We sell machines to joinery and sign shops, and they keep asking for a full-sheet CNC router at an entry price. Please design one: a gantry machine with a separate operator's console.

1. Travel: 1,300 mm across, 2,500 mm along and 200 mm up and down. Rapid speed: 20 m/min in the plane and 5 m/min vertically.
2. Spindle: 3.2 kW, up to 24,000 rpm, for the ER20 collets that customers own. It must suit full-shift carving.
3. Hold a cutting push of 670 N at the spindle's nose along the bed, and 220 N across it, anywhere in the travel.
4. Carry 800 kg of material spread over the table. Customers clamp with M8 bolts in 10 mm T-slots. Table height 650 to 850 mm.
5. Work 160 mm thick must pass under the whole gantry.
6. The machine, less its console, may take 3.5 m of floor length with everything that moves. It must pass, assembled, through a container door 2,340 mm wide and 2,280 mm high.
7. Total mass under 1,350 kg, for a customer's small forklift.
8. Supply: single-phase 220 V, 40 A outlet.
9. Wood dust and chips all day. Guides and drives must stay covered or wiped.
10. Keep the ISO 13854 gaps at the ends of travel and beside the operator: 25 mm for fingers, 500 mm for a body.
11. The console must be easy for one person to move, and take the customer's own monitor with a 100 mm VESA fixing.
12. Volume: 300 a year. Works cost: no more than 6,500 US dollars.

We build welded machine frames and sheet-metal covers. Our largest mill reaches 2 m in one setting. The budget pays for one dedicated production tool, no more.

The designer's answer:

## The worst push, and where it acts

The 670 N push sets the structure. It acts at the spindle's nose, which stands 808 mm above the floor with the slide down and 1,014 mm with it up. With the carriage at one end of its travel, 650 mm off centre, the nearer of two racks 1,498 mm apart takes (749 + 650) / 1,498 = 93%, or 626 N. Each side must therefore hold nearly the whole push.

## What travels: the sheet or the gantry

| Choice | Taken | Rejected, and why |
|---|---|---|
| Long axis | moving gantry, 3.10 m in all | moving table: 2.5 m of table plus 2.5 m of travel breaks the 3.5 m limit |
| Long drive | rack and pinion each side | ball screw: a 25 mm screw 2.6 m long, fixed at one end, is safe from whirling only to about 480 rpm; even a 25 mm lead needs 800 rpm |
| Motors | open-loop steppers | servos would notice a lost step, but four of them work against the cost aim |
| Frame | welded hollow section | a casting needs patterns, and the one tool is better spent on the table |
| Table | extruded planks | a 20 mm steel plate, 1.44 × 2.5 m, weighs 565 kg and breaks the mass limit |

## One reducer, used three times

A pinion of 24 helical teeth, module 1.25, travels 100 mm a turn. Driven directly, a 4.5 N·m stepper holds 4.5 × 2π / 0.1 × 0.9 = 254 N, far below 626 N. An 18 to 90 tooth belt gives 5:1 and 1,272 N.

At 20 m/min the motor turns at 1,000 rpm and keeps about a third of its torque: 1.5 × 5 × 2π / 0.1 × 0.9 = 424 N a side. That moves the gantry, of about 300 kg, at up to 2.8 m/s² before friction and the rotors' own inertia. It is not enough for the full 670 N push at rapid speed near the table's edge, so heavy cuts must run slower.

The same reducer drives both uprights and the carriage. Its milled case and lid carry the pinion shaft in two 6202 bearings. Slots in the lid tension the belt, and slots for the four M8 bolts set the mesh. Each upright has its own home switch, so the gantry squares itself at start-up.

## Straight seats on a welded frame

The bed's side beams are 100 × 200 × 6 tube, joined by end beams and seven cross members of 80 × 80 × 4. A cross member carries 7,850 × 340 / 2,500 = 1,068 N over 1,260 mm. As a simply supported beam it sags 0.12 mm at about 6 MPa.

Welded tube is not straight enough for profile rails. Flat bars are welded on and then milled, each with a 3 mm shoulder against which the rail is pushed; on the bed the same shoulder also locates the rack. The bed is longer than the mill's reach, so its bars come in two lengths that meet in the middle, and it is milled in two settings.

The gantry beam is 120 × 250 × 8 tube. Under 670 N at mid-span it bends 670 × 1,686³ / (48 × 210,000 × 1.35 × 10⁷) = 0.024 mm. Its height also takes two rails 140 mm apart. With the slide down, the lower pair of X blocks carries 670 × (140 + 202) / 140 = 1,637 N, or about 820 N a block, against a rating of 17.8 kN.

## Carriage and slide

The carriage adds to every move of the gantry, so its plates are aluminium. The Z base comes to about 8 kg; in steel it would be 23 kg.

A 20 × 5 ball screw lies in a channel in the base, between two rails. At 5 m/min it also turns at 1,000 rpm. After about 0.2 N·m of nut drag it pushes with (1.5 − 0.2) × 2π / 0.005 × 0.9, or over 1,400 N. Two angular-contact bearings hold its upper end; the lower end floats.

There is no brake. A slide of about 22 kg turns the screw with at most 22 × 9.81 × 0.005 / 2π = 0.17 N·m, less than the nut's preload drag alone. Wear eats that margin, and a hand may be under the cutter: the Z motor needs a spring-applied brake, and the hood more room for it. The brake's length, its 24 V feed and its cable through two chains have to be worked out.

The spindle is water-cooled, so that it keeps cool through a shift without a fan blowing dust about at the cutter. Its cooler stands in the bed's open rear.

## The one tool goes into the table

Twenty-five planks a machine make 7,500 a year, or 10.8 km of profile. That earns an extrusion die. Neighbouring planks form the T-slot between them; their feet lap in its floor and are screwed down together. PVC strips on top can be peeled off and renewed. The top lies at 747 mm.

## Materials and processes

| Pieces | Material | Process | What it asks of the shape |
|---|---|---|---|
| Bed, beam | S235 tube | sawn, jig-drilled, welded | square cuts, few sections |
| Rail pads, table bars | S235 flat | sawn, milled after welding | stock to take off |
| Uprights | S235 plate, one channel each | laser-cut, channel sawn; welded, seats milled | block seat and cap faced square |
| Carriage, slide, reducer cases | 6061-T6 | milled, reducer cases in two set-ups, plates with drilled edges in more; anodised | bearing seat and dowel holes cut together |
| Pinion shafts | 42CrMo4 | turned, hobbed, hardened, ground | keyed, shouldered journal |
| Planks, trims | 6063-T6 | extruded, sawn | constant section |
| Covers, console | DC01 sheet | laser-cut, bent; end cheeks punched and louvred | bends on an inner radius equal to the thickness, save the rounded corners |
| Guard window, notch lips | PC, EPDM | routed, knife-cut | flat |

Rails, racks, brushes, screw, spindle, steppers, chains, cooler and electrics are bought, all but one breakout board.

## Dust, fingers and cables

Bellows cover the X guides, strips of bent sheet shed chips over the Y rails, and the guide blocks have wipers. The Y racks lie sheltered, teeth down, but dust that clings there would still be rolled into the mesh, so a brush on either side of each pinion sweeps the teeth. A hand pump oils all twelve blocks and the ball nut.

For the full Y travel the stops must run into the uprights. Each enters a notch that leaves 25 mm round the stop's block and 20 mm round its buffer, behind soft rubber lips. The buffer's own face closes on the upright, and at the front the home switch passes 2 mm from the block. Fingers can push past the lips, so stops and switches must move behind fixed guards, out of reach; where they fit has to be worked out.

The spindle's cable and water hoses pass through all three energy chains; motor cables and oil tubes use those on their way. The X chain's tray hangs lower than the beam, so it sets the real clearance for a full sheet. The sloping stays inside the uprights come lower still, so they end just outside the table's edges, 1,443 mm apart; if they reached 30 mm further in, work 160 mm thick would pass only up to 1,380 mm wide. They can be this short: an upright's plate is 222 × 20 mm at its narrowest above the rail, bolt holes aside, and hinged at the rail, 245 mm below its cap, it sways by itself only 110 × 245³ / (3 × 210,000 × 148,000) = 0.017 mm under half of the 220 N push.

## A console that rolls

The console stands on four braked castors. It parks close to the bed, within the gantry's path. Before work it is rolled 650 mm out, which leaves 540 mm. Nothing but the operator ensures this. A floor dock there must carry a safety switch that keeps the drives dead until the console stands in it; how the dock holds the console and joins the stop loop has to be worked out. One heavy-duty plug parts the console from the machine.

The monitor's mount takes all four VESA screws, at two heights; held by the lower two alone, a monitor could tip forward.

## Order of build, and service

1. Weld, mill and paint the bed; fit cooler, panels and table.
2. Fit Y rails, racks, and the uprights with their brushes; lower the beam, square it and dowel it.
3. Fit X rails, carriage, reducers, ball screw, slide and spindle.
4. Fit chains and console, lay the looms, then close the covers.

The hood's hatch opens the X belt and mesh. Its nose slides out sideways and bares the Z motor and coupling.

## Check against the brief

| Need | Verdict |
|---|---|
| 1 Travel | Z met: 206 between its buffers; X and Y have exactly 1,300 × 2,500 between theirs, with nothing left for tolerances, so those buffers must be set further back |
| 1 Speed | to be tested; the motors need 1,000 rpm on every axis |
| 2 Spindle | met by the bought unit; full-shift cooling to be tested |
| 3 Cutting push | met at standstill: 1,272 N a side against 626 N, and 1,272 N across against 220 N; the highest feed that leaves 626 N a side has to be worked out from the motors' torque curve, then tested |
| 4 Table | met: 800 kg, M8 slots at 100 mm, 747 mm high |
| 5 Work 160 mm thick | met over the table's full 1,440 mm: 193 mm under the beam, 178 mm under the chain tray's lowest screw, 163 mm under the uprights' caps |
| 6 Length, door | met: 3.10 m; 2,110 mm wide; 1,946 mm high with the slide up |
| 7 Mass | estimated at 1.1 to 1.2 t; to be weighed |
| 8 Supply | about 33 A estimated; to be tested |
| 9 Dust | met for guides and racks: guides are covered or wiped, the X rack lies under the bellows, and the Y racks, sheltered with their teeth down, are brushed on either side of each pinion; open at the Z screw, which stands bare for about 140 mm above the lowered shroud and 85 mm below the raised one, and needs a cover or a nut with wipers; life to be tested |
| 10 Gaps | missed at the Y stops: 25 mm round their blocks, but 20 mm round their buffers, which close on the uprights, and 2 mm at the home switches, all behind the lips; missed at the parked console, which leaves 540 mm only once rolled out; the rest needs a risk assessment |
| 11 Console | castors fitted, and slots for all four VESA screws; ease of moving about 80 kg to be tested; the window admits a monitor of 436 × 292 mm at most, so the buyer must say which sizes customers own, and it may have to grow |
| 12 Cost | not costed; parts and hours must be priced against the 6,500 dollars before release; steppers, one shared reducer, stock sections and a single die serve it |

One weak spot comes with the steppers and is still open: a stalled one loses position unnoticed, and on one upright it racks the gantry. Either feeds that cannot stall it must be laid down, or encoders added. Three hazards cannot stay either: the unpowered slide relies on friction, the parked console stands in the gantry's way, and fingers can reach the Y stops and home switches.

The model that follows has no brake, dock or guarded stops yet. Next, these are to be drawn and tried out, with the Z screw's protection and the X and Y buffers set further back; release waits for them all, for the costing and for the answer to stalling.

design.py (build123d, millimetres) builds the pieces and their assembly, and ends with product, the parts list, where each made piece names the folder of its shop programs. Its other words: bodies: what moves as one, the first standing still; joins: how the copies of a body hold; joints: a tree, each at 0 in the pose drawn; stops: copies that meet at the end of a range; couples: gears, screws, belts and cables; order: each copy with the way it comes from, and how far; show: about six seconds of the product at work; slings: cloth or cord fast to two bodies; bends: pressed aside as the other moves; carries: the load of its use; yearly: how many are made in a year; spec: the ratings, loads, sizes and flows of such a product; drives: what moves each axis; tools: tool points with their payload; harnesses: wires and cables with their ends, holds and runs, cut to length. Part 1 of 6:

FILE: design.py
"""Moving-gantry CNC router with its control console: travel 1300 x 2500 x 200, and 193 clear under the beam."""
import math
from contextlib import contextmanager

from build123d import *


RIGHT, LEFT, BACK, FRONT, UP, DOWN = (Vector(v) for v in ((1, 0, 0), (-1, 0, 0), (0, 1, 0), (0, -1, 0), (0, 0, 1), (0, 0, -1)))
BOTH = (1, -1)
CUT = Mode.SUBTRACT

# ---- Standards
PITCH = {3: 0.5, 4: 0.7, 5: 0.8, 6: 1, 8: 1.25, 10: 1.5}  # ISO 261, coarse
CLEAR = {3: 3.4, 4: 4.5, 5: 5.5, 6: 6.6, 8: 9, 10: 11}  # ISO 273, medium
COUNTERBORE = {5: 9.5, 6: 11}
CAP_HEAD = {3: (5.5, 2.5), 4: (7, 3), 5: (8.5, 4), 6: (10, 5), 8: (13, 6), 10: (16, 8)}  # ISO 4762, class 12.9: head, key
BUTTON_HEAD = {3: (5.7, 1.65, 2), 4: (7.6, 2.2, 2.5), 5: (9.5, 2.75, 3), 6: (10.5, 3.3, 4)}  # ISO 7380: head, height, key
SHEET, LEDGE_T, TRAY_T, BRACKET_T = 1.5, 2, 3, 3  # each is bent on an inner radius of its thickness
FOLD = 2 * SHEET  # outer radius of a cover's bends
EDGE_BREAK = 0.3  # laser-cut steel is brushed to this radius while flat; its edges are drawn square
RAIL_W, RAIL_H, RAIL_PITCH, RAIL_GRIP = 20, 17.5, 60, 9  # size 20 profile rail, ISO 12090
BLOCK_L, BLOCK_W, BLOCK_H = 77.5, 44, 30
BLOCK_HOLES = [(a, b) for a in (-18, 18) for b in (-16, 16)]  # along and across the rail
SHOULDER = 3  # rails and racks are pushed against a milled shoulder
OIL_PORT, ELBOW_MOUTH, FITTING_L, OIL_HOLE = (BLOCK_L / 2, 0, 24), (5.5, 0, 6.5), 8, 14  # M6 fittings for 4 mm tube
MANIFOLD_W, MANIFOLD_H, MANIFOLD_PITCH, MANIFOLD_END, OUTLETS = 14, 12, 12, 10, {"X": 4, "Z": 5}
OIL_TUBE, OIL_CLIP_ZS = 4, (1180, 1120)  # the clips keep the lower X blocks' tubes off the upper rail
TIE_MOUNT_H, SADDLE_T, SADDLE_SCREW, EDGING_T, EDGING_W = 7, 3, 12, 1.5, 4
MOTOR_SIDE, MOTOR_L, MOTOR_FLANGE, MOTOR_PILOT, MOTOR_SHAFT, MOTOR_SHAFT_L = 86, 80, 9, 73, 14, 37  # NEMA 34
MOTOR_HOLES = [(a, b) for a in (-34.8, 34.8) for b in (-34.8, 34.8)]
PILOT_SEAT, PILOT_DEEP = MOTOR_PILOT + 0.1, 3
MOTOR_LEAD = (0, MOTOR_SIDE / 2 + 5, -52)
KEY_W, KEY_L, KEY_SUNK, KEYWAY_H = 5, 20, 3, 2.3  # DIN 6885 A
BEARING_6202, BEARING_6002 = (15, 21.4, 35, 11), (15, 20.4, 32, 9)  # bore, inner ring, outside, width
BEARING_GRIP, JOURNAL_GRIP, BEARING_PLAY = 0.02, 0.01, 0.2  # seat N7, journal m5, and end play of a floating ring
DOWEL_D, DOWEL_L, DOWEL_SLIP = 6, 24, 6.03  # ISO 2338
WASHERS = {5: (5.3, 10, 1), 8: (8.4, 16, 1.6), 10: (10.5, 20, 2)}  # ISO 7089: bore, outside, thickness
TAB, TAB_T = 24, 4  # tapped weld tab for a cover screw
TOOTHED_T, TOOTHED_TEETH = 0.6, 8  # DIN 6797 A

# ---- Bed
BED_L, BED_MID = 2820, 1450
BED_FRONT, BED_REAR = BED_MID - BED_L / 2, BED_MID + BED_L / 2
FRAME_X, FRAME_Z = 730, 702  # outer face and top of the side beams
MAIN_TUBE = (100, 200, 6)  # width, height, wall
CROSS_TUBE, CROSS_PITCH, CROSS_COUNT = (80, 80, 4), 340, 7
CROSS_L = 2 * (FRAME_X - MAIN_TUBE[0])
LEG_X, LEG_TUBE, MID_LEG_Y, SOLE_T = 700, (200, 200, 6), BED_MID, 10
END_LEG_YS = (BED_FRONT + LEG_TUBE[1] / 2, BED_REAR - LEG_TUBE[1] / 2)
LEG_L = FRAME_Z - MAIN_TUBE[1] - SOLE_T
TIE_TUBE, TIE_Z = (30, 60, 5), 193
POST_Z = TIE_Z + TIE_TUBE[1] / 2
POST_L = FRAME_Z - MAIN_TUBE[1] - POST_Z
LUG_L, LUG_W, LUG_H, LUG_TIP_H, LUG_T, LUG_HOLE, LUG_HOLE_AT = 80, 145, 82, 32, 5, 22, 44
PAD_T, Y_PAD_W, Y_PAD_Z = 8, 80, 648
SEAT_X = FRAME_X + PAD_T
Y_RAIL_L, Y_RAIL_Z = 2760, 665
STOP_L, STOP_W, STOP_H, STOP_SINK, STOP_HOLES, BUFFER_AT, BUFFER_D, BUFFER_H = 60, 30, 20, 7, (-7.5, 7.5), 45, 30, 15
Y_STOP, Y_STOP_Z = BED_L / 2 - STOP_W / 2, 636
SKIRT_LOW, SKIRT_TOP, SKIRT_RETURN = 160, 603, 22
SKIRT_END = BED_L / 2 - 16
SKIRT_TOP_SCREWS = [(y, 570) for y in (-SKIRT_END, -400, 400, SKIRT_END)]
SKIRT_LOW_SCREWS = [(y, TIE_Z) for y in (-SKIRT_END, -20, 20, SKIRT_END)]
SKIRT_MID_SCREWS = SKIRT_LOW_SCREWS[1:3]
PANEL_SLOT = 8  # M5 slots along the bed give 1.5 each way, under the screws' heads
POST_SCREW_Z, SKIRT_BAY_SCREW = 288, 680
SKIRT_PORT, GROMMET_D = (1110, 298), 32
CORNER_PANEL, CORNER_PANEL_T = [(0, 0), (0, -303), (170, -303, 40), (305, -151, 40), (795, -98, 40), (828, -33, 20), (828, 0)], 1
CHIP_STRIP, CHIP_STRIP_L = [(0, 0), (45, 0), (45, 17), (87, 17), (107, 8)], 1385  # two on each side
CHIP_STRIP_X, CHIP_SCREW_X, CHIP_SCREWS = 645, 662, (-500, 500)
CHIP_SCREW_YS = [s * CHIP_STRIP_L / 2 + y for s in BOTH for y in CHIP_SCREWS]
SHELF, SHELF_T, SHELF_X, SHELF_Y = (440, 300), 6, -250, 2700  # the cooler is filled in place, at the open rear
SHELF_Z = TIE_Z + CROSS_TUBE[1] / 2
FRAME_EARTH = (SHELF_X - 205, SHELF_Y - 135, SHELF_Z + SHELF_T)
COOLER, COOLER_SLOPE, COOLER_FOOT_T, COOLER_SCREWS = (380, 280, 200), 60, 4, [(x, y) for x in (-205, 205) for y in (-100, 100)]

# ---- Table
BAR_W, BAR_H, BAR_X, BAR_FRONT = 40, 20, 600, 2
BAR_XS = (-BAR_X, -BAR_X / 3, BAR_X / 3, BAR_X)
BAR_TOP = FRAME_Z + BAR_H
TABLE_W, PLANK_PITCH, PLANK_COUNT, PLANK_H, FIRST_PLANK = 1440, 100, 25, 20, 95
SLOT_W, SLOT_ROOM, SLOT_LIP, PLANK_SKIN, PLANK_WEB, PLANK_FOOT = 10, 17, 4, 2.5, 2, 3  # T-slot 10 of ISO 299, for M8 bolts and DIN 508 nuts
PLANK_YS = [FIRST_PLANK + i * PLANK_PITCH for i in range(PLANK_COUNT)]
SLOT_YS = [FIRST_PLANK + (i - 0.5) * PLANK_PITCH for i in range(PLANK_COUNT + 1)]
WEAR_L, WEAR_T = 1300, 5
TRIM_TUBE, TRIM_YS = (40, 20, 2), (16, 2574)
DECK_FRONT, DECK_HALF, DECK_LIP, DECK_SLOPE, DECK_SCREW_YS = 2596, 742, 20, 25, (2630, 2820)

# ---- Fascia
FASCIA_HALF, FASCIA_L, FASCIA_LEAN, FASCIA_ROUND = 750, 500, 10, 20
FASCIA_Y, FASCIA_TOP, FASCIA_BACK, FASCIA_CAP_BACK, FASCIA_CAP_W, FASCIA_KNEE = -4, 720, 38, 62, 60, 645
FASCIA = Plane((0, FASCIA_Y, FASCIA_TOP), x_dir=RIGHT, z_dir=BACK.rotate(Axis.X, -FASCIA_LEAN))  # y runs down the face
SILL_Y, SILL_LOW, SILL_TOP = -55, 105, 172
PANEL_TOP_HALF, PANEL_LOW_HALF, PANEL_L = 530, 450, 460
CHEVRON_END, CHEVRON_NOTCH, CHEVRON_TIP = 195, 206, 386
FASCIA_BRACKET_XS, FASCIA_BRACKET_W, FASCIA_SCREWS = (-400, 0, 400), 60, (-15, 15)
SILL_STAY_W, SILL_SCREW_Z = 40, 87
END_BEAM_Y = BED_FRONT + MAIN_TUBE[0] / 2

# ---- Rack drive and belt reducer, the same on both uprights and on the carriage; z runs from the mounting face
MODULE, PINION_TEETH, PINION_TRAVEL, PINION_W, BACKLASH = 1.25, 24, 100, 20, 0.1
PINION_R = PINION_TRAVEL / (2 * math.pi)
HELIX = math.degrees(math.acos(MODULE * PINION_TEETH / (2 * PINION_R)))
Y_RACK_L, X_RACK_L, RACK_W, RACK_H, RACK_SINK, RACK_PITCH = 2550, 1400, 22, 25, 9, 190
RACK_SCREW_DROP = 15  # from the pitch line
RACK_OFFSET = 39  # from the mounting face to the rack's middle
BELT_PITCH, BELT_TEETH, BELT_W, BIG_TEETH, SMALL_TEETH = 5, 110, 15, 90, 18  # HTD 5M
BELT_BACK, BELT_LAND, BELT_CENTRES, BELT_Z = 1.17, 0.57, 126.8, 29
CASE_HALF, CASE_NECK, CASE_H, CASE_FLOOR, LID_T, BEARING_LIP, LIP_BORE = 84, 52, 44, 14, 14, 3, 30
CASE_OUTLINE = [(-CASE_HALF, -CASE_HALF, 18), (CASE_HALF, -CASE_HALF, 15), (2 * CASE_HALF - CASE_NECK, -CASE_NECK, 20), (BELT_CENTRES + CASE_NECK, -CASE_NECK, 12)]
CASE_OUTLINE += [(x, -y, r) for x, y, r in CASE_OUTLINE[::-1]]
POCKET_BIG, POCKET_SMALL = 77, 24
CASE_BOLTS = [(x, y) for x in (-66, 72) for y in (-66, 66)]
LID_SCREWS, LID_DOWELS, LID_TIE = [(48, -74), (48, 74)], [(-46, -75), (-46, 75)], (19, -70)
MESH_TRAVEL, TENSION_TRAVEL, NUT_RECESS, NUT_FLATS, NUT_H = 4, 4, 9, 10, 5.2
SHAFT_D, SHAFT_NECK, NECK_ROUND, SHAFT_END, SHAFT_TAP = 15, 20, 1, 54.5, 14
CLAMP_WASHER_D, CLAMP_WASHER_T = 18, 1.6  # ISO 7093, M6
MOTOR_SEAT = CASE_H + LID_T
SMALL_HUB, SMALL_HUB_TOP, SMALL_SET_Z = 26, 46, 41.5

# ---- Uprights; y and z run from the pinion's axis
GANTRY_Y, PINION_Z, Y_TRAVEL = 1425, 595, 2500
UPRIGHT_X, UPRIGHT_T, UPRIGHT_W, UPRIGHT_H = SEAT_X + BLOCK_H, 20, 150, 315
BLOCK_SEAT_DEEP, BLOCK_SEAT_W, BLOCK_SEAT_TOP = 2, BLOCK_W + 2, Y_RAIL_Z - PINION_Z + BLOCK_W / 2  # milled after welding, square to the cap
UPRIGHT_NOSE, UPRIGHT_TAIL, UPRIGHT_LOW, LOW_KNEE, TOP_KNEE, CAP_FRONT, CAP_REAR = -198, 213, -96, -7, 180, -72, 150
UPRIGHT = [(-120, UPRIGHT_LOW), (135, UPRIGHT_LOW), (UPRIGHT_TAIL, LOW_KNEE), (UPRIGHT_TAIL, TOP_KNEE), (CAP_REAR, UPRIGHT_H), (CAP_FRONT, UPRIGHT_H), (UPRIGHT_NOSE, TOP_KNEE), (UPRIGHT_NOSE, LOW_KNEE)]
STRIKER = Y_STOP - STOP_W / 2 - BUFFER_H - Y_TRAVEL / 2
FINGER_GAP, NOTCH_LIP_LAP, NOTCH_SLIT = 25, 8, 42  # ISO 13854; for the full travel the stops run into the upright, between soft lips
NOTCH_Z, NOTCH_HALF, NOTCH_DEEP = Y_STOP_Z - PINION_Z, STOP_H / 2 + FINGER_GAP, STOP_L - BLOCK_H + FINGER_GAP
NOTCH_LOW, NOTCH_TOP = NOTCH_Z - NOTCH_HALF, NOTCH_Z + NOTCH_HALF
Y_BLOCKS = (-75, 75)
Y_BLOCK_SCREWS = [(y + a, Y_RAIL_Z - PINION_Z + b) for y in Y_BLOCKS for a, b in BLOCK_HOLES]
BLOCK_GRIP = 14.5  # under the M5 x 20 block screws
BRUSH_YS, BRUSH_SCREWS, BRUSH_LOW, BRUSH_L = (-93, 93), (-28, -8), -36, 27  # a key reaches their screws beside the reducer
COVER_SCREWS = [((UPRIGHT_NOSE, 90), FRONT), ((UPRIGHT_TAIL, 90), BACK), ((UPRIGHT_TAIL, 155), BACK)]
CABLE_GAP = 70
CAP_T, RIB_T, RIB_W, RIB_Y, GUSSET_Y, GUSSET_H, RIB_H = 15, 10, 55, 108, -62, 120, 385
CAP_BOLTS, CAP_DOWELS = [(x, y) for x in (47, 125) for y in (-25, 128)], [(85, 0), (85, 70)]
CAP_EARTH, CAP_TIE = (60, 90), (92, 15)
CORBEL_W, CORBEL_H, CORBEL_WALL, CORBEL_L, CORBEL_LEAN, CORBEL_Y = 120, 40, 6, 130, 20, 25  # it ends outside the table's edge
SENSOR, SENSOR_L, SENSOR_HOLES = 18, 36, (16, 27)  # inductive switch of the SN04 size
STEEL_GAP, ALUMINIUM_GAP = 2, 0.6  # it is sure to switch within 3.2 of steel and 1.1 of aluminium
Y_SENSOR = Vector(STOP_L - BLOCK_H + STEEL_GAP, -146, NOTCH_Z)  # it sees the stop block's end 10 before the buffer is met
SWITCH_LUG, SWITCH_LUG_T = [(UPRIGHT_T, 40), (40, 40, 3), (40, -10), (68, -10), (68, 34), (40, 64), (UPRIGHT_T, 64)], 8

# ---- Beam
BEAM_TUBE, BEAM_HALF, BEAM_Y = (120, 250, 8), 961, 1448
BEAM_LOW = PINION_Z + UPRIGHT_H + 2 * CAP_T
BEAM_TOP, BEAM_BACK = BEAM_LOW + BEAM_TUBE[1], BEAM_Y + BEAM_TUBE[0]
X_TRAVEL, X_RAIL_L, X_RAIL_ZS, X_PAD_W, X_STOP_Z = 1300, 1600, (1010, 1150), 40, 1080
RACK_BAR, RACK_LEDGE, X_PINION_Z, FLAG_L = 25, 5, 1235, 30
OILER_AT, OILER, OILER_EAR_T, OILER_SCREWS = (-860, BEAM_BACK, 1100), (70, 120, 56), 4, [(-43, 0), (43, 0)]
END_T, END_FRONT, END_BACK, END_LOW, END_TOP, END_VENT = 12, 1365, 1571, 898, 1281, 80
END_SCREW_ZS = (911, 1177)
END_INNER = UPRIGHT_X + UPRIGHT_W + 1
END_COVER = [(END_INNER, 651), (1000, 651), (1055, 746), (1055, END_TOP), (BEAM_HALF, END_TOP)]
END_CHEEK_EDGE = [(BEAM_HALF, 998), (END_INNER, 940)]
LOUVRE_L, LOUVRE_W, LOUVRE_H, LOUVRE_X, LOUVRE_Z, LOUVRE_PITCH, LOUVRE_COUNT = 62, 12, 5, 980, 739, 25, 6
BELLOWS = [(1366, 964), (1366, 1257), (1373, 1274), (1390, END_TOP), (1535, END_TOP), (1560, 1256)]  # crest of a pleat, y and z
PLEATS, PLEAT_DEEP, CLOTH, BELLOWS_FRAME_W = 46, 18, 1.5, 24
END_FRAME_T, END_FRAME_SCREWS = 3, [(1381, 1050), (1381, 1220), (1500, 1266)]  # driven from inside the end cover
FRAME_TAB, FRAME_TAB_SCREWS = [(1405, 1301), (1540, 1301)], [(1440, 1292), (1515, 1292)]
FRAME_EAR, FRAME_EAR_SCREW = 17, (1357, 972.5)
LEDGE_H = 22

# ---- Carriage and Z axis
BASE_HALF, BASE_T, BASE_LOW, BASE_TOP, CHANNEL_HALF, CHANNEL_DEEP = 110, 40, 980, 1418, 36, 29
BASE_BACK = BEAM_Y - PAD_T - BLOCK_H
BASE_Y, BASE_MID = BASE_BACK - BASE_T, (BASE_LOW + BASE_TOP) / 2
X_STOP = X_TRAVEL / 2 + BASE_HALF + BUFFER_H + STOP_W / 2
X_BLOCKS = [(x, z) for x in (-70, 70) for z in X_RAIL_ZS]
X_BLOCK_SCREWS, X_BLOCK_GRIP = [(x + a, z + b) for x, z in X_BLOCKS for a, b in BLOCK_HOLES], 29.5
Z_DOWN, Z_UP, Z_RAIL_X, Z_RAIL_L = 138, 68, 68, 436  # from buffer to buffer: the 200 stroke, and 3 to spare at each end
Z_SPARE, Z_BUFFER_D, Z_BUFFER_H, Z_BUFFERS = 9, 20, 10, [(-24, 1354), (24, 1354)]  # on the buffers, the guide blocks are still 9 from the end plates
Z_BLOCK_ZS = (BASE_LOW + Z_SPARE + BLOCK_L / 2 + Z_DOWN, BASE_TOP - Z_SPARE - BLOCK_L / 2 - Z_UP)
Z_BLOCKS, NUT_Z = [(s * Z_RAIL_X, z) for s in BOTH for z in Z_BLOCK_ZS], sum(Z_BLOCK_ZS) / 2
Z_BLOCK_SCREWS = [(x + b, z + a) for x, z in Z_BLOCKS for a, b in BLOCK_HOLES]
Z_LUG, Z_LUG_L, Z_LUG_HOLES = 20, 70, (-12, 12)
Z_LUG_ZS = (BASE_LOW + Z_BUFFER_H + Z_DOWN + Z_LUG / 2, BASE_TOP - Z_BUFFER_H - Z_UP - Z_LUG / 2)
Z_LUG_SCREWS = [(x, z) for x in Z_LUG_HOLES for z in Z_LUG_ZS]
SCREW_Y, SCREW_D, SCREW_LEAD, SCREW_END_D = 1375, 20, 5, 12
BALL_NUT_D, BALL_NUT_L, BALL_FLANGE_D, BALL_FLANGE_T, BALL_FLATS, BALL_PCD = 36, 51, 58, 10, 44, 47  # DIN 69051 flanged nut
BALL_NUT_HOLES = [(BALL_PCD / 2 * math.cos(math.radians(a)), BALL_PCD / 2 * math.sin(math.radians(a))) for a in (45, 135, 225, 315)]
NUT_BLOCK_HALF, NUT_BLOCK_H, NUT_SEAT = 33, 40, BALL_NUT_D + 0.1
NUT_BLOCK_SCREWS = [(x, NUT_Z + z) for x in (-25, 25) for z in (-11, 11)]
FOOT_PLATE_T, HEAD_PLATE_T, PLATE_NOSE = 15, 25, 1343
END_PLATE_SCREWS, END_PLATE_DOWELS = ([(x, 1396) for x in xs] for xs in ((-100, -68, 68, 100), (-79, 79)))
SPIGOT_D, SPIGOT_H = BEARING_6002[2] - 0.04, 3  # centres the motor mount in the thrust bearings' seat
HEAD_TOP = BASE_TOP + HEAD_PLATE_T
SCREW_SHOULDER = HEAD_TOP - SPIGOT_H - 2 * BEARING_6002[3]
SCREW_L, FOOT_BEARING_Z = SCREW_SHOULDER - BASE_LOW, BASE_LOW - BEARING_6002[3] - 1
JOURNAL_L, DRIVE_END_L, LOCK_NUT_D, LOCK_NUT_H = 28, 15, 24, 8
COUPLING_D, COUPLING_L, COUPLING_HUB, COUPLING_RELIEF = 44, 48, 15, 19
COUPLING_SCREWS = [(15, -7, z) for z in (COUPLING_HUB / 2, COUPLING_L - COUPLING_HUB / 2)]
MOUNT_HALF, MOUNT_DEEP, MOUNT_H, MOUNT_BORE, THRUST_BORE, MOUNT_LIP, MOUNT_WINDOW = 62, 88, 60, 50, 27, 4, 12
SHIM = (26, 31.8, 0.5)  # picked so that the mount just clamps the thrust bearings
MOUNT_SCREWS = [(x, SCREW_Y + y) for x in (-52, 52) for y in (-20, 20)]
CHEEK_T, CHEEK_LOW, CHEEK_TOP, CHEEK_SCREW_ZS = 20, 1224, 1410, (1265, 1325, 1385)
CHEEK_X = BASE_HALF - CHEEK_T / 2
DRIVE_PLATE_Y, DRIVE_PLATE_T, DRIVE_PLATE_LOW, PINION_HOLE = 1573, 15, 1143, 42
X_MOUNT_Y = DRIVE_PLATE_Y + DRIVE_PLATE_T
X_SENSOR, Z_SENSOR = (1478, BEAM_TOP + RACK_BAR + STEEL_GAP), Vector(-85, BASE_Y - BLOCK_H + ALUMINIUM_GAP, HEAD_TOP)

# ---- Slide and spindle
SLIDE_HALF, SLIDE_T, SLIDE_LOW, SLIDE_TOP, HORN_X, HORN_TOP = 116.5, 20, 1040, 1348, 70, 1398
SLIDE_BACK = BASE_Y - BLOCK_H
SLIDE_Y = SLIDE_BACK - SLIDE_T
SPINDLE_Y, SPINDLE_D, SPINDLE_L, SPINDLE_LOW, NOSE_D, NOSE_L, SEAL_D, SEAL_L = 1260, 100, 220, 990, 86, 44, 56, 14
COLLET_Z, COLLET_NUT_D, COLLET_NUT_H, COLLET_THREAD = 903, 35, 20, 25  # ER20, DIN 6499: M25 x 1.5
SPINDLE_SOCKET, SPINDLE_PORTS = (0, 28), [(-30, 12), (30, 12)]
CLAMP_LOW, CLAMP_H, CLAMP_HALF, CLAMP_FOOT, CLAMP_LUG, CLAMP_JAW, CLAMP_SLIT = 1045, 80, 108, 18, 78, 28, 2
CLAMP_SCREWS = [(x, CLAMP_LOW + z) for x in (-98, 98) for z in (12, 68)]
PINCH_SCREWS = [(69, CLAMP_LOW + z) for z in (20, 60)]
SHROUD_Y, SHROUD_FACE, SHROUD_KNEE, SHROUD_BACK, SHROUD_LOW, SHROUD_SIDE_LOW, SHROUD_TOP = 1193, 76, 1268, 1362, 998, 1038, 1417
SHROUD_SCREW_ZS = (1085, 1340)
HOOD_BACK, HOOD_LOW, HOOD_TOP, HATCH_TOP, HATCH_GAP = 1732, 1149, 1589, 1470, 0.5
HOOD = [(HOOD_BACK, HATCH_TOP), (HOOD_BACK, 1510), (1635, HOOD_TOP), (1328, HOOD_TOP), (1328, 1475)]
HOOD_EDGE = [(1405, 1475), (1405, FRAME_TAB[0][1] + 1), (DRIVE_PLATE_Y, FRAME_TAB[0][1] + 1), (DRIVE_PLATE_Y, HOOD_LOW), (HOOD_BACK, HOOD_LOW)]
HATCH_SCREWS = [(s * (BASE_HALF - TAB / 2), z) for s in BOTH for z in (1174, 1445)]
HOOD_SEAM, NOSE_SCREWS = 1518, [(s * (BASE_HALF - TAB / 2), y) for s in BOTH for y in (1350, 1495)]
HOOD_SCREWS = [(1420, 1400), (1420, 1311), (1535, 1311)]
MAST_HALF, MAST_SCREWS, BRIDGE_SCREW_YS = 40, [(x, z) for x in (-25, 25) for z in (1313, 1337)], (1475, 1500)
X_MANIFOLD_Z, Z_MANIFOLD_Z = 1270, 1292

# ---- Energy chains, 25 x 57
LINK, CHAIN_W, CHAIN_H, CHAIN_WALL, CHAIN_END_T, CHAIN_END_L = 50, 72, 36, 1.4, 5, 70
CHAIN_SEAT = CHAIN_H / 2 + CHAIN_END_T
CHAIN_SCREWS, CHAIN_TIE, TIE_WINDOW, COMB_H = [(-25, -26), (-25, 26)], -55, (16, 40), 4
FLAT_BEND, ARCH_BEND = 5, 8  # links in the half turn
FLAT_R, ARCH_R = (LINK / (2 * math.sin(math.pi / (2 * n))) for n in (FLAT_BEND, ARCH_BEND))
Y_LINKS, X_LINKS, ARCH_FRONT_LINKS, ARCH_REAR_LINKS = 13, 7, 7, 3
Y_CHAIN = Vector(-860, 1470, 447)  # last pin at the moving end
X_CHAIN = Vector(60, 1690, DRIVE_PLATE_LOW - BRACKET_T - CHAIN_SEAT)
ARCH = Vector(0, SLIDE_Y - BRACKET_T - CHAIN_SEAT, 1416)
ARCH_REAR = ARCH + (0, 2 * ARCH_R, (ARCH_FRONT_LINKS - ARCH_REAR_LINKS) * LINK)
Y_TRAY_Z, X_TRAY_Z = (pin.Z - 2 * FLAT_R - CHAIN_SEAT for pin in (Y_CHAIN, X_CHAIN))
Y_TRAY_FRONT, Y_TRAY_SCREWS, MACHINE_GLAND = 960, (1010, 1650, 2300, 2780), (Y_CHAIN.X, 1005, 50, 43)  # the gland's x, y, thread and bore
X_TRAY, X_TRAY_SCREWS, X_TRAY_SCREW_Z, X_TRAY_TIE = (-680, 760), (-620, -180, 260, 700), 979, -655
TRAY_SIDE, TRAY_LIP, HANGER_SCREWS = 48, 30, (10, 45, 90)

# ---- Console, in its own frame: x across, y from its front to its back
CONSOLE, CONSOLE_CLEAR = Location((-1219, 108, 0), (0, 0, 10)), 650  # parked; wheeled out to work, it leaves 540 to the gantry (ISO 13854: 500)
BODY_HALF, BODY_DEEP, BODY_LOW, BODY_TOP, BODY_ROUND = 277, 730, 95, 990, 42
INNER_HALF = BODY_HALF - SHEET
VENT_L, VENT_W, VENT_PITCH, VENT_COLUMNS, VENT_ZS = 54, 5, 70, 6, (155, 169, 183)
INLET_AT, INLET_COLUMNS, INLET_ROWS, INLET_PITCH = (-80, 290), 3, 20, 14
MAT_T, VENT_MAT, INLET_MAT = 8, (424, 54), (210, 290)
DOOR_HALF, DOOR_LOW, DOOR_TOP, DOOR_ROUND, DOOR_DEEP, DOOR_LAP = 256, 200, 829, 30, 12, 45
DOOR_MID, DOOR_GRIP = (DOOR_TOP + DOOR_LOW) / 2, 80  # the bottom rim stops short, for four fingers
GUARD, GUARD_T, GUARD_SCREWS = (440, 594), 3, [(x, z) for x in (-190, 0, 190) for z in (-285, 285)]
HINGE_IN, HINGE_SEAT, HINGE_H, HINGE_SCREW = 7, 9, 15, 14  # the pin lies inside the door's edge
SIDE_DOOR, DOOR_GAP = (45, 705, 130, 955), 3
JAMB_L, JAMB_W, JAMB_LEG, LATCH_AT = 795, 72, 45, (668, 500)
FRONT_HINGE_ZS, SIDE_HINGE_ZS, CATCH_AT = (300, 730), (260, 825), (232, 515)
DESK_RISE, DESK_LOW, DESK_BACK = 16, 905, 348
DESK_TOP = BODY_TOP + DESK_RISE
BOSS_D, BOSS_L = 16, DESK_RISE - SHEET
DESK_SCREWS, DESK_PORT, PORT_ROUND = [(x, y) for x in (-215, 215) for y in (80, 235)], (420, 50, 303), 10
SCREEN_Y, SCREEN_LEAN, SCREEN_L, SCREEN_DEEP, SCREEN_ROUND = 252, 15, 490, 90, 50
SCREEN = Plane((0, SCREEN_Y, DESK_TOP), x_dir=RIGHT, z_dir=FRONT.rotate(Axis.X, -SCREEN_LEAN))  # y runs up the face
WINDOW_HALF, WINDOW_LOW, WINDOW_TOP, WINDOW_ROUND, WINDOW_LIP = 218, 139, 431, 3, 50
VESA_DEEP, VESA_LOW, VESA_TOP, VESA_HOLES = 72, 118, 338, [(x, y) for x in (-50, 50) for y in (151, 212, 251, 312)]
SILL_PORT = (150, VESA_DEEP / 2)  # for the monitor's leads
SCREEN_TABS = [(s * x, y) for s in BOTH for x, y in ((DOOR_HALF - SHEET - TAB / 2, 50), (180, SCREEN_L - SHEET - TAB / 2))]
BUTTON_Y, BUTTON_XS, USB_XS, BUTTON_HOLE = 88, (-185, -113, -41, 31), (103, 175), 22.3  # IEC 60947-5-1, size 22
USB_SLOT, USB_SCREWS = (15, 8), (-15, 15)  # USB type A panel socket
CASTORS, CASTOR_BAR = [(x, y) for x in (-222, 222) for y in (45, BODY_DEEP - 45)], (500, 50, 12)
FAN_AT, FAN, FAN_T, FAN_HOLES = (40, 860), 120, 25, [(a, b) for a in (-52.5, 52.5) for b in (-52.5, 52.5)]
MAINS_GLAND = (170, 390, 25, 14.7)  # x, z, thread, bore
SWITCH_AT, SWITCH, SWITCH_PLATE_T, SWITCH_SHAFT, SWITCH_SCREWS = (170, 630), (64, 70, 62), 4, 6, [(a, b) for a in (-24, 24) for b in (-24, 24)]
SOCKET_AT, SOCKET_CUT, SOCKET_SCREWS = (110, 190), (108, 35), [(a, b) for a in (-65, 65) for b in (-16, 16)]  # heavy-duty connector, size 24 B
PLUG, SOCKET_H, SOCKET_IN, PLUG_NECK = (120, 43, 76), 28, 14, 30
BACKPLATE, BACKPLATE_T, BACKPLATE_SCREWS = (560, 760), 4, [(u, v) for u in (-260, 260) for v in (-360, 360)]
PANEL = Plane((INNER_HALF - BOSS_L - BACKPLATE_T, 365, 540), x_dir=FRONT, z_dir=LEFT)  # the backplate's face
UNITS = {  # width, height, depth, and places on the backplate
    "Inverter": ((125, 185, 150), [(-170, -40)]),
    "Motor supply": ((124, 225, 60), [(-10, -10)]),
    "Control PC": ((130, 130, 45), [(190, 260)]),
    "Stepper driver": ((52, 135, 97), [(u, -255) for u in (-15, 65, 145, 225)]),
}
EAR, EAR_T = 14, 3
DIN_RAIL, DIN_AT, DIN_SCREWS, DIN_H = 360, (-85, 260), (-170, 170), 7.5  # EN 60715, 35 x 7.5
RAIL_UNITS = {  # width, height, depth, and place along the rail
    "Mains terminals": ((30, 56, 45), -230),
    "Breaker": ((36, 82, 70), -180),
    "Live terminals": ((54, 56, 45), -120),
    "Contactor": ((56, 78, 86), -55),
    "Switched terminals": ((76, 56, 45), 18),
    "Control supply": ((24, 90, 100), 68),
}
BOARD, BOARD_T, BOARD_AT, STANDOFF_H = (170, 120), 1.6, (175, 0), 10
BOARD_HOLES = [(u, v) for u in (-80, 80) for v in (-55, 55)] + [(0, -25), (0, 25)]
EARTH_SCREWS = {6: [(-268, 170), (-268, -80)], 4: [(-190, -280), (-225, -265)]}  # by thread: supply and console, bed and gantry
EARTH_BOSSES = {  # foot, and the way it faces
    "body": ((INNER_HALF, 690, 320), LEFT),
    "floor": ((-170, 130, BODY_LOW + SHEET), UP),
    "side door": ((-INNER_HALF, 130, 380), RIGHT),
}
SEAL_W, SEAL_T = 10, 6  # the shut door's rim squeezes it to 4


# ---------------------------------------------------------------- Features

def outline(points):
    """A face in XY through corners (x, y) or (x, y, radius)."""
    spots = [Vector(p[0], p[1]) for p in points]
    corners = []
    for i, p in enumerate(points):
        if len(p) < 3:
            corners.append([spots[i]])
            continue
        a, b = ((spots[k % len(spots)] - spots[i]).normalized() for k in (i - 1, i + 1))
        half = math.radians(a.get_angle(b)) / 2
        corners.append([spots[i] + v * p[2] for v in (a / math.tan(half), (a + b).normalized() * (1 / math.sin(half) - 1), b / math.tan(half))])
    edges = []
    for corner, following in zip(corners, corners[1:] + corners[:1]):
        if len(corner) == 3:
            edges.append(Edge.make_three_point_arc(*corner))
        if (corner[-1] - following[0]).length > 1e-6:
            edges.append(Edge.make_line(corner[-1], following[0]))
    return Face(Wire(edges))


def rect(w, h, r=0, at=(0, 0)):
    return [(at[0] + a * w / 2, at[1] + b * h / 2, r)[:3 if r else 2] for a, b in ((-1, -1), (1, -1), (1, 1), (-1, 1))]


def across(x):
    """Sketch plane for y and z; it extrudes toward +x."""
    return Plane.YZ.offset(x)


def along(y):
    """Sketch plane for x and z; it extrudes toward -y."""
    return Plane.XZ.offset(-y)


def level(z):
    return Plane.XY.offset(z)


def datum(origin):
    """Lets features be sized from the machine's layout, while the piece keeps this point as its origin."""
    return Locations(-Vector(origin))


def pad(plane, points, thick, mode=Mode.ADD):
    """Extrudes a sketched outline."""
    add(Solid.extrude(plane * outline(points), plane.z_dir * thick), mode=mode)


def block(x0, x1, y0, y1, z0, z1, mode=Mode.ADD):
    with Locations(((x0 + x1) / 2, (y0 + y1) / 2, (z0 + z1) / 2)):
        Box(abs(x1 - x0), abs(y1 - y0), abs(z1 - z0), mode=mode)


def aim(point, way, x_way=None):
    """A place whose z points that way."""
    return Plane(Vector(point), x_dir=x_way, z_dir=way).location


def boss(points, way, d, length, mode=Mode.ADD):
    with Locations(*[aim(p, way) for p in points]):
        Cylinder(d / 2, length, align=(Align.CENTER, Align.CENTER, Align.MIN), mode=mode)


def holes(points, side, d, depth):
    """Holes drilled from that side."""
    boss(points, -side, d, depth, CUT)


def panel_slots(points, depth):
    """M5 slots along the bed, cut from the right."""
    for p in points:
        pad(Plane(p, x_dir=BACK, z_dir=LEFT), rect(PANEL_SLOT, CLEAR[5], CLEAR[5] / 2), depth, CUT)


def tapped(points, side, m, depth):
    """Blind threads, with the tap drill three pitches deeper."""
    holes(points, side, m, depth)
    holes(points, side, round(m - PITCH[m], 1), depth + 3 * PITCH[m])


def counterbored(points, side, m, depth, sink):
    holes(points, side, CLEAR[m], depth)
    holes(points, side, COUNTERBORE[m], sink)


def turned(profile, mode=Mode.ADD):
    """Revolves (radius, z) corners about z."""
    add(Solid.revolve(Plane.XZ * outline(profile), 360, Axis.Z), mode=mode)


def polar(r, degrees, at=(0, 0)):
    return at[0] + r * math.cos(math.radians(degrees)), at[1] + r * math.sin(math.radians(degrees))


def hexagon(flats):
    return [polar(flats / math.sqrt(3), a) for a in range(0, 360, 60)]


def tube(plane, section, length):
    """Cold-formed hollow section, EN 10219."""
    w, h, wall = section
    pad(plane, rect(w, h, 2 * wall), length)
    pad(plane, rect(w - 2 * wall, h - 2 * wall, wall), length, CUT)


def shifted(points, by, closed=False):
    """The line through these corners, moved to its left."""
    spots, out = [Vector(p[0], p[1]) for p in points], []
    for i, spot in enumerate(spots):
        sides = [(spots[(k + 1) % len(spots)] - spots[k]).normalized() for k in (i - 1, i) if closed or 0 <= k < len(spots) - 1]
        a, b = UP.cross(sides[0]), UP.cross(sides[-1])
        out.append(tuple(spot + (a + b) * (by / (1 + a.dot(b))))[:2])
    return out


def folded(points, t):
    """Section of a bent sheet whose metal lies left of the line; a third number is a bend's inner radius."""
    near, far = [p[:2] for p in points], shifted(points, t)
    for i in range(1, len(points) - 1):
        a, b, c = (Vector(p[0], p[1]) for p in points[i - 1:i + 2])
        r, left = points[i][2] if len(points[i]) > 2 else t, (b - a).cross(c - b).Z > 0
        near[i], far[i] = (*near[i], r + t * left), (*far[i], r + t * (not left))
    return near + far[::-1]


def flange(plane, a, b, angle, shape, t=SHEET, r=SHEET):
    """Bends a wall up from the edge a-b of a sheet that lies on the plane, left of that edge.
    shape: the wall's length, or its corners (along the edge from its middle toward a, outward)."""
    a, b = plane.from_local_coords(a), plane.from_local_coords(b)
    edge, width, rise = Plane((a + b) / 2, x_dir=a - b, z_dir=plane.z_dir).location, (a - b).length, t + r if angle > 0 else -r
    add(edge * Solid.revolve(Plane.XZ * outline(rect(width, t, at=(0, t / 2))), abs(angle), Axis((0, 0, rise), (angle, 0, 0))))
    wall = Plane(edge * Pos(0, 0, rise) * Rot(angle, 0, 0) * Pos(0, 0, -rise))
    pad(wall, shape if isinstance(shape, list) else rect(width, shape, at=(0, shape / 2)), t)
    return wall


def pan(plane, corners, depth, open_sides=()):
    """A sheet with a wall bent up along each side; the corners run anticlockwise."""
    floor, inside = shifted(corners, FOLD, True), shifted(corners, SHEET, True)
    pad(plane, floor, SHEET)
    holes([plane.from_local_coords(p) for p in floor], -plane.z_dir, 4, SHEET)  # corner reliefs
    for i in range(len(corners)):
        if i not in open_sides:
            a, b, p, q = (Vector(ring[k % len(corners)]) for ring in (floor, inside) for k in (i, i + 1))
            way = (a - b).normalized()
            u0, u1 = (q - (a + b) / 2).dot(way) + 0.15, (p - (a + b) / 2).dot(way) - 0.15
            flange(plane, a - way * 2, b + way * 2, 90, [(u0, 0), (u1, 0), (u1, depth - FOLD), (u0, depth - FOLD)])


def with_folds(points):
    """The outline of a flat side that is welded to a sheet bent along these corners."""
    return [points[0], *[(*p, FOLD) for p in points[1:-1]], points[-1]]


def rail_holes(length, pitch=RAIL_PITCH):
    return in_row(int((length - 14) // pitch) + 1, pitch)


def chain_seat(place, t):
    """Screw holes and the window for the cable tie, in the sheet under a chain's end."""
    seat = Plane(place).offset(-CHAIN_SEAT)
    holes([seat.from_local_coords(p) for p in CHAIN_SCREWS], seat.z_dir, CLEAR[5], t)
    pad(seat, rect(*TIE_WINDOW, 3, (CHAIN_TIE, 0)), -t, CUT)


def in_row(count, pitch):
    return [(i - (count - 1) / 2) * pitch for i in range(count)]


def manifold_screws(axis):
    return in_row(2, OUTLETS[axis] * MANIFOLD_PITCH + MANIFOLD_END)


# Each chain end: x toward the bend, z away from its seat
Y_MOVING, Y_FIXED = aim(Y_CHAIN, DOWN, BACK), aim(Y_CHAIN + DOWN * 2 * FLAT_R, UP, BACK)
X_MOVING, X_FIXED = aim(X_CHAIN, DOWN, RIGHT), aim(X_CHAIN + DOWN * 2 * FLAT_R, UP, RIGHT)
Z_MOVING, Z_FIXED = aim(ARCH, FRONT, UP), aim(ARCH_REAR, BACK, UP)


# ---------------------------------------------------------------- Bed

SIDE_BEAM_AT = (FRAME_X - MAIN_TUBE[0] / 2, 0, FRAME_Z - MAIN_TUBE[1] / 2)
Y_RACK_Z = PINION_Z + PINION_R  # pitch line
Y_SHOULDER, Y_SHOULDER_END = (Y_RACK_Z + RACK_H - MODULE, Y_RAIL_Z - RAIL_W / 2), Y_RAIL_L / 2 - 10  # between rack and rail


def make_side_beam():
    with BuildPart() as beam:
        tube(along(BED_L / 2), MAIN_TUBE, BED_L)
        with datum(SIDE_BEAM_AT):
            holes([(FRAME_X, y, z) for y, z in SKIRT_TOP_SCREWS], RIGHT, 5, MAIN_TUBE[2])
            holes([(CHIP_SCREW_X, y, FRAME_Z) for y in CHIP_SCREW_YS], UP, 5, MAIN_TUBE[2])
    return beam.part


def make_end_beam():
    with BuildPart() as beam:
        tube(across(-CROSS_L / 2), MAIN_TUBE, CROSS_L)
        holes([(x + d, 0, MAIN_TUBE[1] / 2) for x in FASCIA_BRACKET_XS for d in FASCIA_SCREWS], UP, 6, MAIN_TUBE[2])
    return beam.part


def cross_tube(length):
    with BuildPart() as member:
        tube(across(-length / 2), CROSS_TUBE, length)
        holes([(0, 0, -CROSS_TUBE[1] / 2)], DOWN, CLEAR[6], CROSS_TUBE[2])  # vent for welding
    return member.part


def make_cross_member():
    return cross_tube(CROSS_L)


def make_end_tie():
    return cross_tube(2 * (LEG_X - LEG_TUBE[0]))


def make_middle_tie():
    return cross_tube(2 * (LEG_X - MAIN_TUBE[0]))


def make_side_tie():
    with BuildPart() as tie:
        tube(along(BED_L / 2), TIE_TUBE, BED_L)
        ys = [y for y, z in SKIRT_LOW_SCREWS] + [s * SKIRT_BAY_SCREW for s in BOTH] + [BED_MID - y for y in Y_TRAY_SCREWS]
        holes([(TIE_TUBE[0] / 2, y, 0) for y in ys], RIGHT, 5, TIE_TUBE[2])
    return tie.part


def make_skirt_post():
    with BuildPart() as post:
        tube(level(0), TIE_TUBE, POST_L)
        offset_y = TIE_TUBE[1] / 2 - (BED_L / 2 - SKIRT_END)
        holes([(TIE_TUBE[0] / 2, s * offset_y, POST_SCREW_Z - POST_Z) for s in BOTH], RIGHT, 5, TIE_TUBE[2])
    return post.part


def make_corner_leg():
    with BuildPart() as leg:
        tube(level(0), LEG_TUBE, LEG_L)
        holes([(0, -LEG_TUBE[1] / 2, SILL_SCREW_Z - SOLE_T)], FRONT, 6, LEG_TUBE[2])
    return leg.part


def make_middle_leg():
    with BuildPart() as leg:
        tube(level(0), MAIN_TUBE, LEG_L)
    return leg.part


def sole(section):
    with BuildPart() as plate:
        with BuildSketch():
            RectangleRounded(section[0], section[1], 2 * section[2])
        extrude(amount=SOLE_T)
    return plate.part


def make_corner_sole():
    return sole(LEG_TUBE)


def make_middle_sole():
    return sole(MAIN_TUBE)


def make_foot_lug():
    r = LUG_T + 1
    half, high, low = LUG_W / 2 - r - LUG_T, LUG_H - r - LUG_T, LUG_TIP_H - r - LUG_T
    with BuildPart() as lug:
        block(0, LUG_L, -half, half, 0, LUG_T)
        for s, a, b in ((1, (0, -half), (LUG_L, -half)), (-1, (LUG_L, half), (0, half))):
            flange(Plane.XY, a, b, 90, [(-s * LUG_L / 2, 0), (s * LUG_L / 2, 0), (s * LUG_L / 2, high), (-s * LUG_L / 2, low)], LUG_T, r)
        holes([(LUG_HOLE_AT, 0, LUG_T)], UP, LUG_HOLE, LUG_T)  # for an M20 anchor or levelling pad
    return lug.part


def rail_pad(hand):
    """From the bed's middle to one end: the bed is milled in two settings"""
    with BuildPart() as bar:
        block(0, PAD_T, 0, hand * BED_L / 2, -Y_PAD_W / 2, Y_PAD_W / 2)
        with datum((FRAME_X, 0, Y_PAD_Z)):
            block(SEAT_X, SEAT_X + SHOULDER, 0, hand * Y_SHOULDER_END, *Y_SHOULDER)
            holes([(SEAT_X, y, Y_RAIL_Z) for y in rail_holes(Y_RAIL_L) if hand * y > 0], RIGHT, 5, PAD_T)
            holes([(SEAT_X, y, Y_RACK_Z + RACK_SCREW_DROP) for y in rail_holes(Y_RACK_L, RACK_PITCH) if hand * y > 0], RIGHT, 6, PAD_T)
            holes([(SEAT_X, hand * Y_STOP + y, Y_STOP_Z) for y in STOP_HOLES], RIGHT, 6, PAD_T)
    return bar.part


def make_y_rail_pad():
    return rail_pad(1)


def make_mirrored_y_rail_pad():
    return rail_pad(-1)


def make_stop_block():
    """x runs along the travel, toward the buffer; z from its seat."""
    with BuildPart() as stop:
        block(-STOP_W / 2, STOP_W / 2, -STOP_H / 2, STOP_H / 2, 0, STOP_L)
        counterbored([(x, 0, STOP_L) for x in STOP_HOLES], UP, 6, STOP_L, STOP_SINK)
    return stop.part


def table_bar(front, rear):
    """Two lengths meet over the middle cross member: the bed is milled in two settings"""
    with BuildPart() as bar:
        block(-BAR_W / 2, BAR_W / 2, front - BED_MID, rear - BED_MID, 0, BAR_H)
        for m, ys in ((6, TRIM_YS), (5, (*SLOT_YS, *DECK_SCREW_YS))):
            holes([(0, y - BED_MID, BAR_H) for y in ys if front < y < rear], UP, m, BAR_H)
    return bar.part


def make_bed_bar():
    return table_bar(BAR_FRONT, BED_MID)


def make_rear_bed_bar():
    return table_bar(BED_MID, BED_REAR)


def make_tank_shelf():
    with BuildPart() as shelf:
        with BuildSketch():
            RectangleRounded(*SHELF, 10)
        extrude(amount=SHELF_T)
        holes([(x, y, SHELF_T) for x, y in COOLER_SCREWS], UP, 6, SHELF_T)
        with datum((SHELF_X, SHELF_Y, SHELF_Z)):
            holes([FRAME_EARTH], UP, 5, SHELF_T)
    return shelf.part


def make_table_plank():
    """Neighbours form a T-slot between them. Its floor is their two feet, lapped and screwed down together."""
    foot, wall, lip = (PLANK_PITCH + SLOT_ROOM) / 2 - 0.3, (PLANK_PITCH - SLOT_ROOM) / 2, (PLANK_PITCH - SLOT_W) / 2
    half = [(wall, 0), (wall, PLANK_H - SLOT_LIP), (lip, PLANK_H - SLOT_LIP), (lip, PLANK_H)]
    void = wall - PLANK_FOOT - PLANK_WEB / 2
    with BuildPart() as plank:
        with BuildSketch(across(-TABLE_W / 2)):
            Polygon(*half, *[(-y, z) for y, z in half[::-1]], align=None)
            with Locations((wall, 0), (-foot, PLANK_FOOT)):
                Rectangle(foot - wall, PLANK_FOOT, align=Align.MIN)
            with Locations(*[(s * (void + PLANK_WEB) / 2, PLANK_H / 2) for s in BOTH]):
                RectangleRounded(void, PLANK_H - 2 * PLANK_SKIN, 1, mode=CUT)
        extrude(amount=TABLE_W)
        holes([(x, y, 2 * PLANK_FOOT) for x in BAR_XS for y in in_row(2, PLANK_PITCH)], UP, CLEAR[5], 2 * PLANK_FOOT)
    return plank.part


def make_wear_strip():
    with BuildPart() as strip:
        Box(WEAR_L, PLANK_PITCH - SLOT_W, WEAR_T, align=(Align.CENTER, Align.CENTER, Align.MIN))
    return strip.part


def make_table_trim():
    w, h, wall = TRIM_TUBE
    with BuildPart() as trim:
        Box(TABLE_W, w, h)
        Box(TABLE_W, w - 2 * wall, h - 2 * wall, mode=CUT)
        counterbored([(s * BAR_X, 0, h / 2) for s in BOTH], UP, 6, h, wall)
    return trim.part


def make_chip_strip():
    with BuildPart() as strip:
        pad(along(CHIP_STRIP_L / 2), folded(CHIP_STRIP, SHEET), CHIP_STRIP_L)
        holes([(CHIP_SCREW_X - CHIP_STRIP_X, y, SHEET) for y in CHIP_SCREWS], UP, CLEAR[5], SHEET)
    return strip.part


def make_rear_deck():
    deep = BED_REAR - DECK_FRONT
    with BuildPart() as deck:
        block(-DECK_HALF, DECK_HALF, 0, deep, 0, SHEET)
        flange(Plane.XY, (DECK_HALF, 0), (DECK_HALF, deep), -DECK_SLOPE, DECK_LIP)
        flange(Plane.XY, (-DECK_HALF, deep), (-DECK_HALF, 0), -DECK_SLOPE, DECK_LIP)
        flange(Plane.XY, (DECK_HALF, deep), (-DECK_HALF, deep), -90, DECK_LIP)
        holes([(s * BAR_X, y - DECK_FRONT, SHEET) for s in BOTH for y in DECK_SCREW_YS], UP, CLEAR[5], SHEET)
    return deck.part


def skirt_screws(side):
    """Along both edges; one more on the front post, and one between the front leg and the middle one."""
    return SKIRT_TOP_SCREWS + SKIRT_LOW_SCREWS + [(-side * SKIRT_END, POST_SCREW_Z), (-side * SKIRT_BAY_SCREW, TIE_Z)]


def skirt(side):
    """Two round holes in the middle locate it, the others are slots. The left one also passes the chain tray's screws and the hoses."""
    screws = skirt_screws(side) + [(BED_MID - y, TIE_Z) for y in Y_TRAY_SCREWS if side < 0]
    with BuildPart() as panel, datum((0, 0, SKIRT_LOW)):
        pad(along(BED_L / 2), folded([(-SKIRT_RETURN, SKIRT_LOW), (SHEET, SKIRT_LOW), (SHEET, SKIRT_TOP)], SHEET), BED_L)
        holes([(SHEET, *p) for p in SKIRT_MID_SCREWS], RIGHT, CLEAR[5], SHEET)
        panel_slots([(SHEET, *p) for p in screws if p not in SKIRT_MID_SCREWS], SHEET)
        if side < 0:
            holes([(SHEET, BED_MID - SKIRT_PORT[0], SKIRT_PORT[1])], RIGHT, GROMMET_D, SHEET)
    return panel.part


def make_right_skirt():
    return skirt(1)


def make_left_skirt():
    return skirt(-1)


def corner_panel(more=()):
    with BuildPart() as panel:
        pad(across(-CORNER_PANEL_T / 2), CORNER_PANEL, CORNER_PANEL_T)
        panel_slots([(CORNER_PANEL_T / 2, y, SKIRT_LOW - TIE_Z) for y in (BED_L / 2 - SKIRT_END, *more)], CORNER_PANEL_T)
    return panel.part

def make_corner_panel():
    return corner_panel()


def make_tray_corner_panel():
    return corner_panel([BED_REAR - y for y in Y_TRAY_SCREWS[2:]])


def make_fascia():
    half = FASCIA_HALF - FASCIA_ROUND
    crease, knee = FASCIA.from_local_coords((0, FASCIA_L)), FASCIA.from_local_coords((0, FASCIA_L, FASCIA_ROUND))
    under = crease.Z + (SILL_TOP - crease.Z) * (knee.Y - crease.Y) / (SILL_Y - crease.Y)
    side = [(FASCIA_Y + FASCIA_ROUND + 2, FASCIA_TOP), (FASCIA_CAP_BACK, FASCIA_TOP), (FASCIA_BACK, FASCIA_KNEE), (FASCIA_BACK, SILL_LOW), (SILL_Y, SILL_LOW), (SILL_Y, SILL_TOP), (knee.Y, under)]
    side = [FASCIA.to_local_coords(Vector(0, y, z)) for y, z in side]
    cheek = [(-FASCIA_L / 2, 0), (FASCIA_L / 2, 0)] + [(FASCIA_L / 2 - p.Y, p.Z - FASCIA_ROUND) for p in side]
    with BuildPart() as fascia:
        block(-half, half, 0, FASCIA_L, 0, SHEET)
        flange(Plane.XY, (half, 0), (half, FASCIA_L), 90, cheek, r=FASCIA_ROUND - SHEET)
        flange(Plane.XY, (-half, FASCIA_L), (-half, 0), 90, [(-u, v) for u, v in cheek], r=FASCIA_ROUND - SHEET)
    return fascia.part


SILL_AT = (0, SILL_Y, SILL_LOW)


def make_fascia_sill():
    half = FASCIA_HALF - SHEET
    slope = FASCIA.from_local_coords((0, FASCIA_L + 1)) - Vector(0, SILL_Y, SILL_TOP)
    angle = slope.get_angle(UP)
    setback = SHEET * math.tan(math.radians(angle / 2))
    high, long = SILL_TOP - SILL_LOW - setback, slope.length - setback
    corner = FASCIA_ROUND / math.sin(math.radians(angle))
    face = Plane((0, 0, 0), x_dir=LEFT, z_dir=BACK)
    with BuildPart() as sill:
        block(-half, half, 0, SHEET, FOLD, high)
        flange(face, (-half, FOLD), (half, FOLD), 90, FASCIA_BACK - SILL_Y - FOLD)
        edge = [(half, 0), (half, long - corner), (half - FASCIA_ROUND / 4, long - corner / 3), (half - FASCIA_ROUND, long)]
        flange(face, (half, high), (-half, high), -angle, edge + [(-u, v) for u, v in edge[::-1]])
    return sill.part


def make_sill_stay():
    drop = SILL_LOW - SILL_SCREW_Z
    with BuildPart() as stay:
        pad(across(-SILL_STAY_W / 2), folded([(0, -drop - 10), (0, 0), (-SILL_STAY_W, 0)], BRACKET_T), SILL_STAY_W)
        holes([(0, 0, -drop)], BACK, CLEAR[6], BRACKET_T)
    return stay.part


def make_fascia_cap():
    deep = FASCIA_CAP_BACK - FASCIA_Y
    with BuildPart() as cap:
        pad(level(-LEDGE_T / 2), [(-FASCIA_CAP_W, 0), (0, 0, FASCIA_ROUND), (0, deep), (-FASCIA_CAP_W, deep)], LEDGE_T)
    return cap.part


def make_fascia_panel():
    with BuildPart() as panel:
        with BuildSketch():
            Polygon((-PANEL_TOP_HALF, 0), (PANEL_TOP_HALF, 0), (PANEL_LOW_HALF, PANEL_L), (-PANEL_LOW_HALF, PANEL_L), align=None)
        extrude(amount=CORNER_PANEL_T)
    return panel.part


def make_chevron():
    """A raised band on the fascia's panel; its ends show as seams."""
    end = PANEL_TOP_HALF - (PANEL_TOP_HALF - PANEL_LOW_HALF) * CHEVRON_END / PANEL_L
    with BuildPart() as band:
        with BuildSketch():
            Polygon((-PANEL_TOP_HALF, 0), (0, CHEVRON_NOTCH), (PANEL_TOP_HALF, 0), (end, CHEVRON_END), (0, CHEVRON_TIP), (-end, CHEVRON_END), align=None)
        extrude(amount=SHEET)
    return band.part


def make_fascia_bracket():
    drop = (FASCIA_TOP - FRAME_Z - BRACKET_T - SHEET * math.sin(math.radians(FASCIA_LEAN))) / math.cos(math.radians(FASCIA_LEAN))
    corner, tip = (FASCIA.from_local_coords((0, s, SHEET)) for s in (drop, drop + FASCIA_BRACKET_W))
    with BuildPart() as bracket, datum((0, END_BEAM_Y, FRAME_Z)):
        pad(across(-FASCIA_BRACKET_W / 2), folded([(END_BEAM_Y + 20, corner.Z), (corner.Y, corner.Z), (tip.Y, tip.Z)], BRACKET_T), FASCIA_BRACKET_W)
        holes([(x, END_BEAM_Y, corner.Z) for x in FASCIA_SCREWS], UP, CLEAR[6], BRACKET_T)
    return bracket.part


Y_TRAY_AT = (-FRAME_X - SHEET - CORNER_PANEL_T, Y_TRAY_FRONT, Y_TRAY_Z)


def make_y_chain_tray():
    wall, rim, floor = Y_TRAY_AT[0], Y_CHAIN.X - TRAY_SIDE, Y_TRAY_Z - TRAY_T
    with BuildPart() as tray, datum(Y_TRAY_AT):
        pad(along(BED_REAR - 30), folded([(rim, floor + TRAY_LIP), (rim, floor), (wall - TRAY_T, floor), (wall - TRAY_T, TIE_Z - 20)], TRAY_T), BED_REAR - 30 - Y_TRAY_FRONT)
        front, middle, *rear = [(wall, y, TIE_Z) for y in Y_TRAY_SCREWS]
        holes([middle], RIGHT, CLEAR[5], TRAY_T)  # locates the tray, next to the chain's fixed end
        panel_slots([front, *rear], TRAY_T)
        holes([(wall, BED_MID + y, z) for y, z in SKIRT_MID_SCREWS], RIGHT, 12, TRAY_T)  # room for the skirt's screws
        holes([(*MACHINE_GLAND[:2], Y_TRAY_Z)], UP, MACHINE_GLAND[2] + 0.5, TRAY_T)
        chain_seat(Y_FIXED, TRAY_T)
    return tray.part


# ---------------------------------------------------------------- Belt reducer

def make_reducer_case():
    lean = math.degrees(math.acos((POCKET_BIG - POCKET_SMALL) / BELT_CENTRES))
    with BuildPart() as case:
        pad(level(0), CASE_OUTLINE, CASE_H)
        with BuildSketch(level(CASE_FLOOR)):
            Circle(POCKET_BIG)
            with Locations((BELT_CENTRES, 0)):
                Circle(POCKET_SMALL)
            Polygon(polar(POCKET_BIG, lean), polar(POCKET_BIG, -lean), polar(POCKET_SMALL, -lean, (BELT_CENTRES, 0)), polar(POCKET_SMALL, lean, (BELT_CENTRES, 0)), align=None)
        extrude(amount=CASE_H, mode=CUT)
        with BuildSketch():  # the slots set the pinion's mesh
            with Locations(*CASE_BOLTS):
                SlotCenterToCenter(MESH_TRAVEL, CLEAR[8])
        extrude(amount=CASE_H, mode=CUT)
        seat = (BEARING_6202[2] - BEARING_GRIP) / 2
        turned([(0, 0), (LIP_BORE / 2, 0), (LIP_BORE / 2, BEARING_LIP), (seat, BEARING_LIP), (seat, CASE_FLOOR - 0.5), (seat + 0.5, CASE_FLOOR), (0, CASE_FLOOR)], CUT)
        tapped([(x, y, CASE_H) for x, y in LID_SCREWS], UP, 5, 13)
        holes([(x, y, CASE_H) for x, y in LID_DOWELS], UP, DOWEL_D, DOWEL_L / 2)
    return case.part
